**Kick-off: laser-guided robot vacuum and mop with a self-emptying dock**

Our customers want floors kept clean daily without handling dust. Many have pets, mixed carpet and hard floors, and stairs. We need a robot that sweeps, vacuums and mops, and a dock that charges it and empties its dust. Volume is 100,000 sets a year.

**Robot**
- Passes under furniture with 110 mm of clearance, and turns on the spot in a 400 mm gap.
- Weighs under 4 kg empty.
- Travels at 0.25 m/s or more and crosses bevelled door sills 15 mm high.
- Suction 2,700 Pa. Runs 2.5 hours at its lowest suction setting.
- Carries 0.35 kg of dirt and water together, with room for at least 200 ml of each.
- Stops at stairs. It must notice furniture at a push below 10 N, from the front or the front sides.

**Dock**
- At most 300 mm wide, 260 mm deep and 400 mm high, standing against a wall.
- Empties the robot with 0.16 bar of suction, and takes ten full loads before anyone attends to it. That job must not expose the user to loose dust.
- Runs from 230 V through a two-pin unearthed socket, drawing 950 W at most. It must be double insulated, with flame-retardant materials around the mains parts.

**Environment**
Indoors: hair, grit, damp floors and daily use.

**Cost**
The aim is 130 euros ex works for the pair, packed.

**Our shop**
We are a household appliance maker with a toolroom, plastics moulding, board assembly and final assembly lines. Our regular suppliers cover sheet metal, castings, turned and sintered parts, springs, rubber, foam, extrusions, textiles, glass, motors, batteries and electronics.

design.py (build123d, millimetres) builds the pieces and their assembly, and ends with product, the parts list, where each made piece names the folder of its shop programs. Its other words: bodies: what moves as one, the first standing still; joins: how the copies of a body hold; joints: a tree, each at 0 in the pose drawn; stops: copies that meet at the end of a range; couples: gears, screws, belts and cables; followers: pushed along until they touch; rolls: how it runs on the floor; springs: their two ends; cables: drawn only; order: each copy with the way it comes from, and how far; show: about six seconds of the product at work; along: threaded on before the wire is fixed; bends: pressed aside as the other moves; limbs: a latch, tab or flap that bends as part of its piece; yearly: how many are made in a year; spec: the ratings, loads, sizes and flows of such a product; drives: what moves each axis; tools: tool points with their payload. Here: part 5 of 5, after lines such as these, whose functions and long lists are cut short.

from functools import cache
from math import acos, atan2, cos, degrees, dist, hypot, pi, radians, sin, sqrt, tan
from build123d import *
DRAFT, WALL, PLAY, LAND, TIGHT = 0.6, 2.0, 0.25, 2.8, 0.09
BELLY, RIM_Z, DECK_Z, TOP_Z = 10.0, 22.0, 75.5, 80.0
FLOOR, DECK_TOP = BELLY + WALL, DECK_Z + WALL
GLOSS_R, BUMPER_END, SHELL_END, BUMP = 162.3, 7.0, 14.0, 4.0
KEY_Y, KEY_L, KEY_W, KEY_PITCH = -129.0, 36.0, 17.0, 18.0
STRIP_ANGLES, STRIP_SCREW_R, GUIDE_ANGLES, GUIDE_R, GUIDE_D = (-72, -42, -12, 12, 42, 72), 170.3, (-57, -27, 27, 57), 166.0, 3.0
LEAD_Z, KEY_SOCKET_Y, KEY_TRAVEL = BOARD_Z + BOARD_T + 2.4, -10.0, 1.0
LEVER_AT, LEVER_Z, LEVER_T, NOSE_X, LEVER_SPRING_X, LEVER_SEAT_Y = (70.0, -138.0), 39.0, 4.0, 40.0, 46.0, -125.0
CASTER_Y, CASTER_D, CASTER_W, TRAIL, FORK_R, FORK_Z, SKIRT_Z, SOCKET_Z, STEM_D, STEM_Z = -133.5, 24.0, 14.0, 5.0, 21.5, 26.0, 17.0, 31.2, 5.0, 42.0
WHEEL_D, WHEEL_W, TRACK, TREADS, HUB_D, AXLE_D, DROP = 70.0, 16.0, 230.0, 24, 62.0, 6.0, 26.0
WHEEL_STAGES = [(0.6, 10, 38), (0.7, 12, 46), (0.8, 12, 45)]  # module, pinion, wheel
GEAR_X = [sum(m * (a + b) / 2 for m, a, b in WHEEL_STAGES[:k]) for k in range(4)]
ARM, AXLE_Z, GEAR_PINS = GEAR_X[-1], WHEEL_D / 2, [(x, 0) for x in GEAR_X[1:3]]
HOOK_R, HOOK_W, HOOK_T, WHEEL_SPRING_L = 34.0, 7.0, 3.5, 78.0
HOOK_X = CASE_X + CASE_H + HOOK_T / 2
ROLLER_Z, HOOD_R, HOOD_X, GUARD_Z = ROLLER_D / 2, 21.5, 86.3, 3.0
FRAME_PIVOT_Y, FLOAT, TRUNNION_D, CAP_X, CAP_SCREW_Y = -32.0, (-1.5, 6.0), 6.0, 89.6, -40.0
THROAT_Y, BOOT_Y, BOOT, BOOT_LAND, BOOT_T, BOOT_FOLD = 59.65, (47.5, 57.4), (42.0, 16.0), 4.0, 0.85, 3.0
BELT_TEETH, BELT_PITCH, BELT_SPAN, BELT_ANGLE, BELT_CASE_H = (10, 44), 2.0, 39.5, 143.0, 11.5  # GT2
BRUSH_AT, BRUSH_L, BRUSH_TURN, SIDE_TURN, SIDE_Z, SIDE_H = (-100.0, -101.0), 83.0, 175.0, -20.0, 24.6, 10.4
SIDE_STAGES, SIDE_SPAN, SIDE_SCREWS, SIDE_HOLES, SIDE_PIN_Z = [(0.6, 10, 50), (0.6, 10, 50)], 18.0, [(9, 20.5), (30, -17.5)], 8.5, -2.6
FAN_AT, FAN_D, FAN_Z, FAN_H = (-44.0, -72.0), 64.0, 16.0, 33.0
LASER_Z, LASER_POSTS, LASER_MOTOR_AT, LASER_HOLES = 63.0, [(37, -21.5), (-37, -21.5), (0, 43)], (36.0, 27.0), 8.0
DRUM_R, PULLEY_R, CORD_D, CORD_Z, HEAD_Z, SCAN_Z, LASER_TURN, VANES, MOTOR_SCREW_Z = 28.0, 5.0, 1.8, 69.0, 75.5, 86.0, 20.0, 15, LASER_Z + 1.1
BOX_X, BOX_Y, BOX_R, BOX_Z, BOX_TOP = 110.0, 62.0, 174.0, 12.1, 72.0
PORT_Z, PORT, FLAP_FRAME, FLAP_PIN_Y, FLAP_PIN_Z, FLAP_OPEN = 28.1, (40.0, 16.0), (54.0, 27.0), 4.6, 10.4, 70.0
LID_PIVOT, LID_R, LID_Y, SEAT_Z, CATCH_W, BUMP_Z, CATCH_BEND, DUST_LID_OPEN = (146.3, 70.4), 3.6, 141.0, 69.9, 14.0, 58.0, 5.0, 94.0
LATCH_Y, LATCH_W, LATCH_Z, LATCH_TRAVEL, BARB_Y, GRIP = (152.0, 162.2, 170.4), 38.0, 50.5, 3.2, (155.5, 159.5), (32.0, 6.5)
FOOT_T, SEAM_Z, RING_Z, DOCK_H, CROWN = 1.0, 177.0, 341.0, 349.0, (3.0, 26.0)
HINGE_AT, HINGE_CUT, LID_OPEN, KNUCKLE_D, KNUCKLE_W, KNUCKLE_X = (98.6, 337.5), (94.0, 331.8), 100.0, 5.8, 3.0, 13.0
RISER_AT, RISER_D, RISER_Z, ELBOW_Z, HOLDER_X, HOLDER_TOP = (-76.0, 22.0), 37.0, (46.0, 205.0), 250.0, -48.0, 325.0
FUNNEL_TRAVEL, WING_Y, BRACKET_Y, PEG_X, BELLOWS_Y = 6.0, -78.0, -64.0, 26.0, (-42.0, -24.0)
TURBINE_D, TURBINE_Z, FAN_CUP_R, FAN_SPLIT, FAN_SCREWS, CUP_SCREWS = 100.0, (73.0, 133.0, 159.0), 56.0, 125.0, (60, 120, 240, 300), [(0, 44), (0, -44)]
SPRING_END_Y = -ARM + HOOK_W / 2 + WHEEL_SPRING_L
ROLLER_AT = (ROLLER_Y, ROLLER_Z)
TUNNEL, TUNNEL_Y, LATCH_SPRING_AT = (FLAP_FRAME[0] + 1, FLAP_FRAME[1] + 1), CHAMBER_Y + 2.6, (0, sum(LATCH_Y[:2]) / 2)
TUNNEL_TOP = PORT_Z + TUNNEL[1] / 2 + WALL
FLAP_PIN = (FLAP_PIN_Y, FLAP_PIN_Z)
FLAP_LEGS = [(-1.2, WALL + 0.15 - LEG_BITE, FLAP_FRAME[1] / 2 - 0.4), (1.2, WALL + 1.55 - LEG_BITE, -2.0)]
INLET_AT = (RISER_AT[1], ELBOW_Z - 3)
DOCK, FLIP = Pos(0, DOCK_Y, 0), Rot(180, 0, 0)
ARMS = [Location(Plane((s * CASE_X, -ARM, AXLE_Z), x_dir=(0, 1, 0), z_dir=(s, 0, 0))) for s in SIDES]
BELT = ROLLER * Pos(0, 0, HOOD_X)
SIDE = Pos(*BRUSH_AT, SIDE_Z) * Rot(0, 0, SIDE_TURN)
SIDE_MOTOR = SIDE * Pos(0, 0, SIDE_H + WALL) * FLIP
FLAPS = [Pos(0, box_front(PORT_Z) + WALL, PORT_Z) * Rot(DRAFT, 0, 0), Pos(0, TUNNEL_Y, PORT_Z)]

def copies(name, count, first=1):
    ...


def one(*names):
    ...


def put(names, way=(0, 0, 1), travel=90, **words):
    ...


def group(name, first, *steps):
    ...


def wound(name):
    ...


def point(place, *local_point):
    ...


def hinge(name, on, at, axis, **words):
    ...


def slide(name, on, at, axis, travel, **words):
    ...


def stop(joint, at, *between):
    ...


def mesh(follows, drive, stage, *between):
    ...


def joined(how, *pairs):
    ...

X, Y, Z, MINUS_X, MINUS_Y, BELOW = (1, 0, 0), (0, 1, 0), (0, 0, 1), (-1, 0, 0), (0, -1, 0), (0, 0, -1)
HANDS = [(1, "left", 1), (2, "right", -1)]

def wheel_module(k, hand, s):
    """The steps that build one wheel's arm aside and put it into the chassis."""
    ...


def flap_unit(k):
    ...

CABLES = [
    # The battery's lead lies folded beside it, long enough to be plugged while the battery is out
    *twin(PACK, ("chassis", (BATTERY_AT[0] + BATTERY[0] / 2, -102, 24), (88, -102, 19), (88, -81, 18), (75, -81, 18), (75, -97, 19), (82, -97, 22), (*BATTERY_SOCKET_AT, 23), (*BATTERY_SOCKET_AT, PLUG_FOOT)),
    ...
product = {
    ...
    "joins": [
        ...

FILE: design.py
        *joined("glue", ("Laser bearing inner", "Laser base"), ("Laser bearing outer", "Laser rotor"), ("Laser hood", "Laser rotor"), ("Battery socket", "Chassis"), ("Battery pad", "Battery door"),
                ("Dust gasket", "Dust lid"), ("Riser seal", "Bag elbow"), ("Bag seal", "Bag holder"), ("Front window", "Bumper"), ("Front sensor", "Front window"), ("Speaker", "Chassis"), ("Spring pins", "Chassis"),
                ("Sending coil", "Laser base"), ("Receiving coil", "Laser rotor"), ("Angle sensor", "Laser base"), ("Throat seal", "Box"), ("Duct seal", "Box"), ("Contact pads", "Box"), ("Fan gasket", "Fan duct"),
                ("Front panel", "Lower tier"), ("Light guide", "Lower tier"), ("Lid gasket", "Dock lid"), ("Riser", "Floor duct"), ("Bag elbow", "Bag holder"), ("Bag", "Bag collar"), ("Bag flap", "Bag"),
                *((c, "Brush hub") for c in copies("Side bristles", 3)), *((c, "Soleplate") for c in copies("Dock foot", 4)),
                *(pair for k in (1, 2) for pair in ((f"Side window-{k}", "Bumper"), (f"Wall sensor-{k}", f"Side window-{k}"), (f"Roller blade-{k}", "Roller core"), (f"Bristle strip-{k}", "Roller core"),
                                                    (f"Charging strip-{k}", "Box"), (f"Sound pad-{k}", "Lower tier"), (f"Dock contact-{k}", "Front panel"),
                                                    (f"Box magnet-{k}", "Box"), (f"Mop magnet-{k}", "Mop holder"), (f"Tier magnet-{k}", "Upper tier"), (f"Lid magnet-{k}", "Dock lid")))),
        *joined("magnet", *zip(copies("Mop magnet", 2), copies("Box magnet", 2))),
        *joined("weld", ("Belt case", "Roller frame"), ("Duct lid", "Fan duct"), ("Exhaust hood", "Exhaust duct"), ("Tank cover", "Box"), ("Flap frame-1", "Box"), ("Flap frame-2", "Box"), ("Floor duct", "Soleplate"),
                ("Lid liner", "Dock lid")),  # by ultrasound or hot plate
        *joined("solder", ("Key switch-1", "Key board"), ("Key switch-2", "Key board")),
        *joined("overmould", ("Tyre-1", "Wheel-1"), ("Tyre-2", "Wheel-2")),
        *joined("snap", ("Roller guard", "Roller frame")),
        # The knurls of shafts and pins are drawn plain
        *joined("press", ("Caster stem", "Caster fork"), ("Caster pin", "Caster fork"), ("Motor pulley", "Roller motor rotor"), ("Pulley bush", "Belt case"), ("Drive cap", "Roller core"), ("Bearing cap", "Roller core"),
                ("Roller bearing inner", "Bearing cap"), ("Side pinion", "Side motor rotor"), ("Side gear pin", "Side gear case"),
                ("Laser pulley", "Laser motor rotor"), ("Fill plug", "Tank cover"), ("Filter", "Box"), ("Pump", "Box"), ("Check valve", "Box"), ("Suction tube", "Pump"), ("Delivery tube", "Pump"),
                ("Delivery tube", "Check valve"), ("Hinge pin-1", "Upper tier"), ("Hinge pin-2", "Upper tier"), ("Funnel", "Funnel tube"), ("Bellows", "Floor duct"),
                *(pair for k, hand, s in HANDS for pair in (
                    (f"Axle bush-{k}", f"Gear case-{k}"), (f"Gear pin-{2 * k - 1}", f"Gear case-{k}"), (f"Gear pin-{2 * k}", f"Gear case-{k}"), (f"Wheel pinion-{k}", f"Wheel motor rotor-{k}"),
                    (f"Axle gear-{k}", f"Axle-{k}"), (f"Wheel-{k}", f"Axle-{k}"), (f"Flap pin-{k}", f"Flap frame-{k}")))),
    ],
    "joints": [
        *(joint for (k, hand, s), arm in zip(HANDS, ARMS) for joint in (
            hinge(f"{hand} arm", "chassis", point(arm, 0, 0, 0), MINUS_X, range=[0, DROP], lifted=True),
            hinge(f"{hand} wheel", f"{hand} arm", point(arm, ARM, 0, 0), X), hinge(f"{hand} second gear", f"{hand} arm", point(arm, GEAR_X[2], 0, 7), X),
            hinge(f"{hand} first gear", f"{hand} arm", point(arm, GEAR_X[1], 0, 7), X), hinge(f"{hand} motor", f"{hand} arm", point(arm, 0, 0, 0), X),
            hinge(f"{hand} lever", "chassis", (s * LEVER_AT[0], LEVER_AT[1], LEVER_Z), (0, 0, -s), range=[0, 7]))),
        hinge("caster", "chassis", (0, CASTER_Y, SOCKET_Z + 5), Z), hinge("caster wheel", "caster", (0, CASTER_Y + TRAIL, CASTER_D / 2), X),
        hinge("roller frame", "chassis", (0, FRAME_PIVOT_Y, ROLLER_Z), X, range=list(FLOAT), holds_by="load", lifted=True),  # it floats, with the roller on the floor
        hinge("roller", "roller frame", (0, *ROLLER_AT), X), hinge("roller motor", "roller frame", point(BELT, BELT_SPAN, 0, 0), X),
        hinge("side brush", "chassis", (*BRUSH_AT, SIDE_Z - 5), Z), hinge("side cluster", "chassis", point(SIDE, SIDE_SPAN, 0, 6), Z), hinge("side motor", "chassis", point(SIDE_MOTOR, 0, 0, 0), Z),
        hinge("laser", "chassis", (0, 0, CORD_Z), Z), hinge("laser motor", "chassis", (*LASER_MOTOR_AT, LASER_Z), Z), hinge("fan", "chassis", (*FAN_AT, FAN_Z + 7), Z),
        slide("keys", "chassis", (0, KEY_Y, DECK_Z), BELOW, KEY_TRAVEL, holds_by=one("Key plunger", "Key cap")),  # the cap also rocks onto either switch, whose dome returns it
        slide("bumper", "chassis", (0, -GUIDE_R, RIM_Z), Y, BUMP),  # it also floats across by SIDE_BUMP, which moves that side's lever further
        slide("box", "chassis", (0, 110, FLOOR), Y, 115, comes_out=True, after={"undock": 300, "latch": LATCH_TRAVEL}),
        slide("latch", "box", (*LATCH_SPRING_AT, LATCH_Z + 7), BELOW, LATCH_TRAVEL),
        hinge("dust lid", "box", (0, *LID_PIVOT), MINUS_X, range=[0, DUST_LID_OPEN], holds_by=one("Dust lid", "Box"), after={"undock": 300, "latch": LATCH_TRAVEL, "box": 115, "lid catch": CATCH_BEND}),
        *(hinge(name, "box", point(at, 0, *FLAP_PIN), X, range=[0, FLAP_OPEN]) for name, at in zip(("inlet flap", "port flap"), FLAPS)),
        {**slide("undock", "chassis", (0, BOX_R, PORT_Z), Y, 300, loose=True), "moves": "dock"},  # the dock stands, and the robot drives away from it
        hinge("dock lid", "dock", point(DOCK, 0, *HINGE_AT), MINUS_X, range=[0, LID_OPEN], holds_by=one("Lid magnet", "Tier magnet")),
        slide("bag", "dock", point(DOCK, HOLDER_X + 1, *INLET_AT), Z, 165, comes_out=True, holds_by="hand", after={"dock lid": LID_OPEN}),
        slide("funnel", "dock", point(DOCK, 0, BRACKET_Y + 5, PORT_Z), Y, FUNNEL_TRAVEL), hinge("dock fan", "dock", point(DOCK, 0, 0, TURBINE_Z[1]), Z),
    ],
    "stops": [
        *(stop(f"{hand} arm", at, f"{hand.title()} gear cover", f"{hand.title()} wheel housing") for k, hand, s in HANDS for at in (0, DROP)),
        *(stop("roller frame", at, "Roller frame", "Chassis") for at in FLOAT),
        stop("bumper", 0, "Bumper strip", "Chassis"), stop("bumper", BUMP, "Bumper strip", "Chassis"),
        stop("keys", 0, "Key cap", "Upper shell"), stop("keys", KEY_TRAVEL, "Key cap", "Key switch"),
        stop("latch", 0, "Box latch", "Tank cover"), stop("latch", LATCH_TRAVEL, "Box latch", "Box"),
        *(stop(name, at, f"Flap-{k}", f"Flap frame-{k}") for k, name in ((1, "inlet flap"), (2, "port flap")) for at in (0, FLAP_OPEN)),
        stop("dust lid", 0, "Dust gasket", "Box"), stop("dust lid", DUST_LID_OPEN, "Dust lid", "Tank cover"), stop("dock lid", 0, "Dock lid", "Upper tier"), stop("dock lid", LID_OPEN, "Dock lid", "Upper tier"),
        stop("bag", 0, "Bag collar", "Bag holder"), stop("funnel", 0, "Funnel tube", "Funnel bracket"), stop("funnel", FUNNEL_TRAVEL, "Funnel tube", "Funnel bracket"),
    ],
    "couples": [
        *(couple for k, hand, s in HANDS for couple in (
            mesh(f"{hand} second gear", f"{hand} wheel", WHEEL_STAGES[2], f"Second gear-{k}", f"Axle gear-{k}"),
            mesh(f"{hand} first gear", f"{hand} second gear", WHEEL_STAGES[1], f"First gear-{k}", f"Second gear-{k}"),
            mesh(f"{hand} motor", f"{hand} first gear", WHEEL_STAGES[0], f"Wheel pinion-{k}", f"First gear-{k}"))),
        mesh("side cluster", "side brush", SIDE_STAGES[1], "Side cluster gear", "Side spindle gear"), mesh("side motor", "side cluster", SIDE_STAGES[0], "Side pinion", "Side cluster gear"),
        {"follows": "roller motor", "drive": "roller", "between": one("Motor pulley", "Roller pulley"), "belt": "Roller belt-1"},
        {"follows": "laser motor", "drive": "laser", "between": one("Laser pulley", "Laser rotor"), "belt": "Laser belt-1"},
    ],
    "followers": [{"joint": f"{hand} lever", "between": [f"Bumper lever-{k}", "Bumper-1"], "toward": -1} for k, hand, s in HANDS],
    "limbs": [{"name": "lid catch", "of": "Dust lid-1", "box": [[-CATCH_W, BOX_Y - 2, BUMP_Z - 4], [CATCH_W, BOX_Y, BOX_TOP - 0.2]], "at": [0, BOX_Y - 1, BOX_TOP], "axis": list(MINUS_X), "range": [0, CATCH_BEND]}],
    "bends": [one("Bellows", "Funnel tube"), one("Throat boot", "Roller frame"), one("Bag switch leaf", "Bag collar"), *(one(plunger, "Key cap") for plunger in copies("Key plunger", 2)),
              *(pair for k, hand, s in HANDS for pair in (one(f"Bumper switch leaf-{k}", f"Bumper lever-{k}"), one(f"Drop switch leaf-{k}", f"{hand.title()} gear cover")))],

    "springs": [
        *(spring for k, hand, s in HANDS for spring in (
            {"copy": f"Wheel spring-{k}", "from": [f"{hand} arm", [s * HOOK_X, HOOK_W / 2 - ARM, AXLE_Z + HOOK_R]], "to": ["chassis", [s * HOOK_X, SPRING_END_Y, AXLE_Z + HOOK_R]]},
            {"copy": f"Lever spring-{k}", "from": [f"{hand} lever", [s * LEVER_SPRING_X, LEVER_AT[1] + 2, LEVER_Z]], "to": ["chassis", [s * LEVER_SPRING_X, LEVER_SEAT_Y, LEVER_Z]]},
            {"copy": f"Funnel spring-{k}", "from": ["funnel", point(DOCK, s * PEG_X, WING_Y, PORT_Z)], "to": ["dock", point(DOCK, s * PEG_X, BRACKET_Y, PORT_Z)]})),
        {"copy": "Latch spring-1", "from": ["box", [*LATCH_SPRING_AT, TUNNEL_TOP]], "to": ["latch", [*LATCH_SPRING_AT, BOX_TOP - WALL]]},
        *({"copy": f"Flap spring-{k}", "from": ["box", point(at, *FLAP_LEGS[0])], "to": [name, point(at, *FLAP_LEGS[1])]} for k, name, at in zip((1, 2), ("inlet flap", "port flap"), FLAPS)),
    ],
    "rolls": {"along": list(MINUS_Y), "wheels": [["left wheel", "Tyre-1"], ["right wheel", "Tyre-2"], ["caster wheel", "Caster wheel-1"]]},
    "drives": [
        *({"joint": f"{hand} wheel", "by": [f"Wheel motor-{k}", f"Wheel motor rotor-{k}"], "rated": 0.3, "peak": 0.9, "speed": 490} for k, hand, s in HANDS),
        {"joint": "roller", "by": one("Roller motor", "Roller motor rotor"), "rated": 0.055, "peak": 0.2, "speed": 7800},
        {"joint": "side brush", "by": one("Side motor", "Side motor rotor"), "rated": 0.03, "peak": 0.12, "speed": 1080},
        {"joint": "laser", "by": one("Laser motor", "Laser motor rotor"), "rated": 0.003, "peak": 0.009, "speed": 1800},
        {"joint": "fan", "by": one("Blower", "Blower impeller"), "rated": 0.012, "peak": 0.03, "speed": 138000},
        {"joint": "dock fan", "by": one("Turbine", "Turbine rotor"), "rated": 0.17, "peak": 0.5, "speed": 198000},
    ],
    "tools": [{"on": "Box-1", "at": [30, 105, 35], "payload_kg": 0.35}],
    # Supply rails
    #   Mains 230 V 4 A: plug, cord, 6.3 A fuse, varistor and X2 capacitor on the power board; from there to the adapter, and through the relay to the vacuum motor
    #   19 V 1 A: adapter, dock board (which switches it on when it sees the robot), dock contacts, charging strips, contact pads, spring pins, the main board's charger.
    #     The dock also probes its contacts with short pulses, and stays on when its shunt shows a charger: so a flat robot is charged too
    #   Charger: MAX1873, 0.8 A and then 16.8 V, with an input limit of 0.83 A. It runs from the 19 V by itself; the controller only ends the charge, by current or temperature
    #   14.4 V 5 A: battery (with its own protection and thermistor), its plug beside the well, 7 A fuse and main switch on the main board.
    #     The switch is a MOSFET: the power key or the dock turns it on, the controller holds it, and lets go when told to or when the battery is low
    #   5 V 2 A: step-down converter on the main board.  3.3 V 0.5 A: linear regulator from the 5 V rail
    # Drivers and inputs, by the main board's socket that their leads plug into
    #   left wheel, right wheel: motor on a DRV8871 bridge (1.6 A at stall, limited to 2 A); Hall encoder on a timer input
    #   roller (2.5 A at stall, on doubled pins), side brush (0.4 A): low-side MOSFETs with flywheel diodes, on 14.4 V at 80% duty; each has a shunt, by which the controller stops a jammed brush
    #   blower: 14.4 V 2.8 A on doubled pins to its own driver, with speed and tacho lines
    #   laser: a switched 5 V for the sending coil and the motor, which has its own MOSFET; data and angle inputs. The coils and a light link cross the joint, so no lead twists; the receiving coil feeds the range finder
    #   box: charging current, pump on a MOSFET at 5 V, and the check valve's water contacts
    #   left side, right side: cliff sensor and drop switch.  left front, right front: cliff sensor and bumper switch
    #   bumper: obstacle sensor, dock receiver and both wall sensors.  keys: power and home keys, and their lamp.  speaker: bridge amplifier behind a divider and low-pass
    #   The navigation module has its aerial on the fan duct's lid, by a coaxial lead
    # Docking: the dock's beacons lead the robot near; it turns, and backs in by the laser's view of the two recesses
    # Stopping: a cliff sensor brakes both wheels and backs them off. The power key, or a drop switch with its wheel hanging, brakes them and shuts the MOSFETs.
    #   The relay's coil runs through the bag switch, so no bag means no suction
    "cables": CABLES,
    "order": [
        {"put": one("Chassis")},
        group("caster", "Caster fork", put("Caster stem", BELOW, 45), put("Caster wheel", BELOW, 30), put("Caster pin", X, 40)), put("@caster", BELOW, 45), put("Caster clip", MINUS_X, 12),
        put(copies("Cliff sensor", 4)), put(copies("Cliff screw", 4)), put("Speaker"), put("Spring pins"), put("Battery socket"),
        group("roller", "Roller core", put(copies("Roller blade", 2) + copies("Bristle strip", 2), X, 175), put("Drive cap", X, 20), put("Bearing cap", MINUS_X, 20),
              put(["Roller bearing inner", "Roller bearing outer"], MINUS_X, 15)),
        group("belt", "Roller pulley", put("Roller belt", MINUS_X, 15)), group("guard", "Roller guard", put("Scraper lip", (0, 1, -1), 10)),
        group("roller module", "Roller frame", put("Belt case", X, 20), put("Pulley bush", X, 20), {"put": one("Roller motor", "Roller motor rotor"), "path": [[-12, 0, 0], [0, 0, 50]]}, put(copies("Roller motor screw", 2), X, 25),
              put("@roller", BELOW, 50), put("Motor pulley", X, 25), put("@belt", X, 25), put("Belt cover", X, 15), put(copies("Belt cover screw", 2), X, 15), put("@guard", BELOW, 40)),
        put("Throat boot"), put("@roller module"), put(copies("Pivot cap", 2)), put(copies("Pivot cap screw", 2)),
        *(step for hand in HANDS for step in wheel_module(*hand)),
        put("Side gear case"), put("Side gear pin"), put("Side spindle gear"), put("Side cluster gear"),
        group("side motor", "Side gear cover", put(["Side motor", "Side motor rotor"], Z, 20), put(copies("Side motor screw", 2), BELOW, 15), put("Side pinion", BELOW, 15)),
        put("@side motor"), put(copies("Side gearbox screw", 2)),
        *(put([f"Bumper switch-{k}", f"Bumper switch leaf-{k}"]) for k in (1, 2)), put(copies("Bumper switch screw", 2)),
        put(copies("Bumper lever", 2)), put(copies("Lever washer", 2)), put(copies("Lever screw", 2)), put(copies("Lever spring", 2)),
        put("Fan seat"), put(["Blower", "Blower impeller"]),
        group("exhaust", "Exhaust duct", put("Muffler", Z, 30), put("Exhaust hood", Z, 35), put("Outlet seal", MINUS_Y, 10)), put("@exhaust"), put(copies("Exhaust screw", 2)),
        group("duct", "Fan duct", put("Duct lid", Z, 15), put("Aerial", Z, 10), put("Fan gasket", BELOW, 15)), put("@duct"), put(copies("Duct screw", 3)),
        put("Main board"), put(copies("Main board screw", 4)),
        flap_unit(1), flap_unit(2), group("dust lid", "Dust lid", put("Dust gasket", BELOW, 25)),
        group("box top", "Tank cover", {"put": ["@dust lid"], "path": [[0, -4, 0], [0, -1.5, 2], [0, 0, 30]]}),
        group("box", "Box", {"put": ["@flap 1"], "path": [[0, 8, 0], [0, 0, 65]]}, put("@flap 2", Y, 45), put("Contact pads", MINUS_Y, 15), put("Pump"), put("Check valve"), put("Suction tube"), put("Delivery tube"),
              put("Filter"), put("Latch spring"), put("Box latch", Z, 30), put("@box top", Z, 40), put("Fill plug", Z, 15), put(["Throat seal", "Duct seal"], MINUS_Y, 10),
              put(copies("Charging strip", 2), Y, 20), put(copies("Box magnet", 2), BELOW, 15)),
        put("@box", Y, 125),
        group("laser head", "Laser rotor", put("Receiving coil", BELOW, 15), put(["Laser bearing inner", "Laser bearing outer"], BELOW, 15), put("Range finder", Z, 20), put(copies("Range finder screw", 2), Z, 20), put("Laser hood", Z, 30)),
        group("laser", "Laser base", put("Sending coil", Z, 20), put("Angle sensor", BELOW, 15), put(["Laser motor", "Laser motor rotor"], BELOW, 20), put(copies("Laser motor screw", 2), Z, 20), put("Laser pulley", Z, 20),
              put("@laser head", Z, 20), wound("Laser belt")),
        group("keys", "Key board", *(put([f"Key switch-{k}", f"Key plunger-{k}"], Z, 10) for k in (1, 2))),
        group("top", "Upper shell", put("Turret guard", BELOW, 80), put("@laser", BELOW, 80), put(copies("Laser screw", 3), BELOW, 60), put("Key cap", BELOW, 60), put("@keys", BELOW, 60), put(copies("Key board screw", 2), BELOW, 60)),
        put("@top"), put(copies("Shell screw", 6), BELOW, 70), put("Gloss top", Z, 30), put("Turret disc", Z, 10),
        group("bumper", "Bumper", put("Front window", Y, 20), put("Front sensor", Y, 20), *(put(f"{n}-{k}", (-s, 0.2, 0), 20) for n in ("Side window", "Wall sensor") for k, hand, s in HANDS)),
        put("@bumper", MINUS_Y, 190), put("Bumper strip", BELOW, 30), put(copies("Strip screw", 6), BELOW, 30),
        group("battery door", "Battery door", put("Battery pad", Z, 15)), put("Battery", BELOW, 60), put("@battery door", BELOW, 20), put(copies("Door screw", 3), BELOW, 20),
        group("side brush", "Brush hub", put(copies("Side bristles", 3), Z, 15)), put("Felt washer", BELOW, 15), put("@side brush", BELOW, 15), put("Brush screw", BELOW, 15),
        group("mop", "Mop holder", put(copies("Mop magnet", 2), Z, 10), put("Mop cloth", BELOW, 10)), put("@mop", BELOW, 20),
        group("funnel", "Funnel tube", put("Funnel", MINUS_Y, 20), put(copies("Funnel spring", 2), Y, 45)),
        group("bag holder", "Bag holder", put(["Bag switch", "Bag switch leaf"], X, 15), put("Bag switch screw", X, 20), put("Bag elbow", MINUS_X, 70), put("Bag seal", X, 15), put("Riser seal", BELOW, 10)),
        group("bag", "Bag collar", put(["Bag", "Bag flap"], X, 15)), group("dock lid", "Dock lid", put("Lid liner", BELOW, 15), put("Lid gasket", BELOW, 15), put(copies("Lid magnet", 2), BELOW, 15)),
        group("front panel", "Front panel", put(copies("Dock contact", 2), Y, 35)), group("upper tier", "Upper tier", put("Bag socket", Z, 175)),
        group("dock", "Soleplate", put(copies("Dock foot", 4), BELOW, 10), put("Floor duct"), put("Bellows", MINUS_Y, 20), put("@funnel", MINUS_Y, 70), put("Funnel bracket"), put(copies("Bracket screw", 2)),
              # The cord and the adapter are wired to the terminals while these lie open
              put("Power board"), put(copies("Power board screw", 4)), put("Adapter"), put(copies("Adapter screw", 2)), put("Cord bushing", Z, 30), put("Mains plug", Y, 20), put("Cord clamp", Z, 30),
              put(copies("Cord clamp screw", 2), Z, 30), put("Lower tier"), put(copies("Soleplate screw", 4), BELOW, 20),
              put("Light guide", Y, 15), put("@front panel", MINUS_Y, 45), put("Cord cleat", Y, 20), put(copies("Cleat screw", 2), Y, 25),
              put("Riser", Z, 150), put("Dock board", Z, 120), put("Fan cup", Z, 125), put(copies("Fan cup screw", 2), Z, 125), put("Fan foot rubber", Z, 125),
              # The motor's lead is plugged in through the hatch, and the bag socket's while the upper tier stands beside
              put(["Turbine", "Turbine rotor"], Z, 125), put("Hatch pad", Z, 125), put(copies("Sound pad", 2), Z, 125), put("Fan top rubber"), put("Fan cap"), put(copies("Fan cap screw", 4)),
              put("@upper tier"), put(copies("Tier screw", 4), Z, 225),
              put("Motor filter", Z, 170), put("Fan screen", Z, 170), put(copies("Screen screw", 2), Z, 175), put("@bag holder", Z, 170), put(copies("Holder screw", 2), Z, 175),
              put(copies("Tier magnet", 2), Z, 10), put("@bag", Z, 150), put("@dock lid", Z, 20), put("Hinge pin-1", X, 90), put("Hinge pin-2", MINUS_X, 90)),
        put("@dock", Y, 60),
    ],
    "show": [
        {"move": {"roll": 260, "undock": 260, "laser": 900, "side brush": 720, "roller": 1440, "fan": 1440, "inlet flap": 60}, "seconds": 2.5},
        {"move": {"bumper": BUMP, "laser": 1080, "side brush": 840, "roller": 1700, "fan": 1700}, "seconds": 0.4},
        {"move": {"roll": 0, "undock": 0, "bumper": 0, "laser": 1800, "side brush": 1440, "roller": 2880, "fan": 2880, "inlet flap": 0}, "seconds": 2.2},
        {"move": {"port flap": FLAP_OPEN, "dock fan": 1440}, "seconds": 0.8},
        {"move": {"port flap": 0, "dock lid": 90}, "seconds": 1.1},
    ],
    "spec": {
        "grams": 6500,
        "size": [None, None, DOCK_H], "volts": 230, "watts": 950, "run_hours": 2.5,  # at the lowest of the robot fan's speeds
        "flows": [  # from the roller into the box, and from the box into the bag
            {"of": "air", "bar": 0.027, "in": [0, BOOT_Y[0] - 1, PORT_Z], "out": [0, 100, PORT_Z], "open": {"inlet flap": FLAP_OPEN}, "bore": 12},
            {"of": "air", "bar": 0.16, "in": [0, 100, PORT_Z], "out": point(DOCK, HOLDER_X + 20, *INLET_AT), "open": {"port flap": FLAP_OPEN}, "bore": 12}],
    },
}
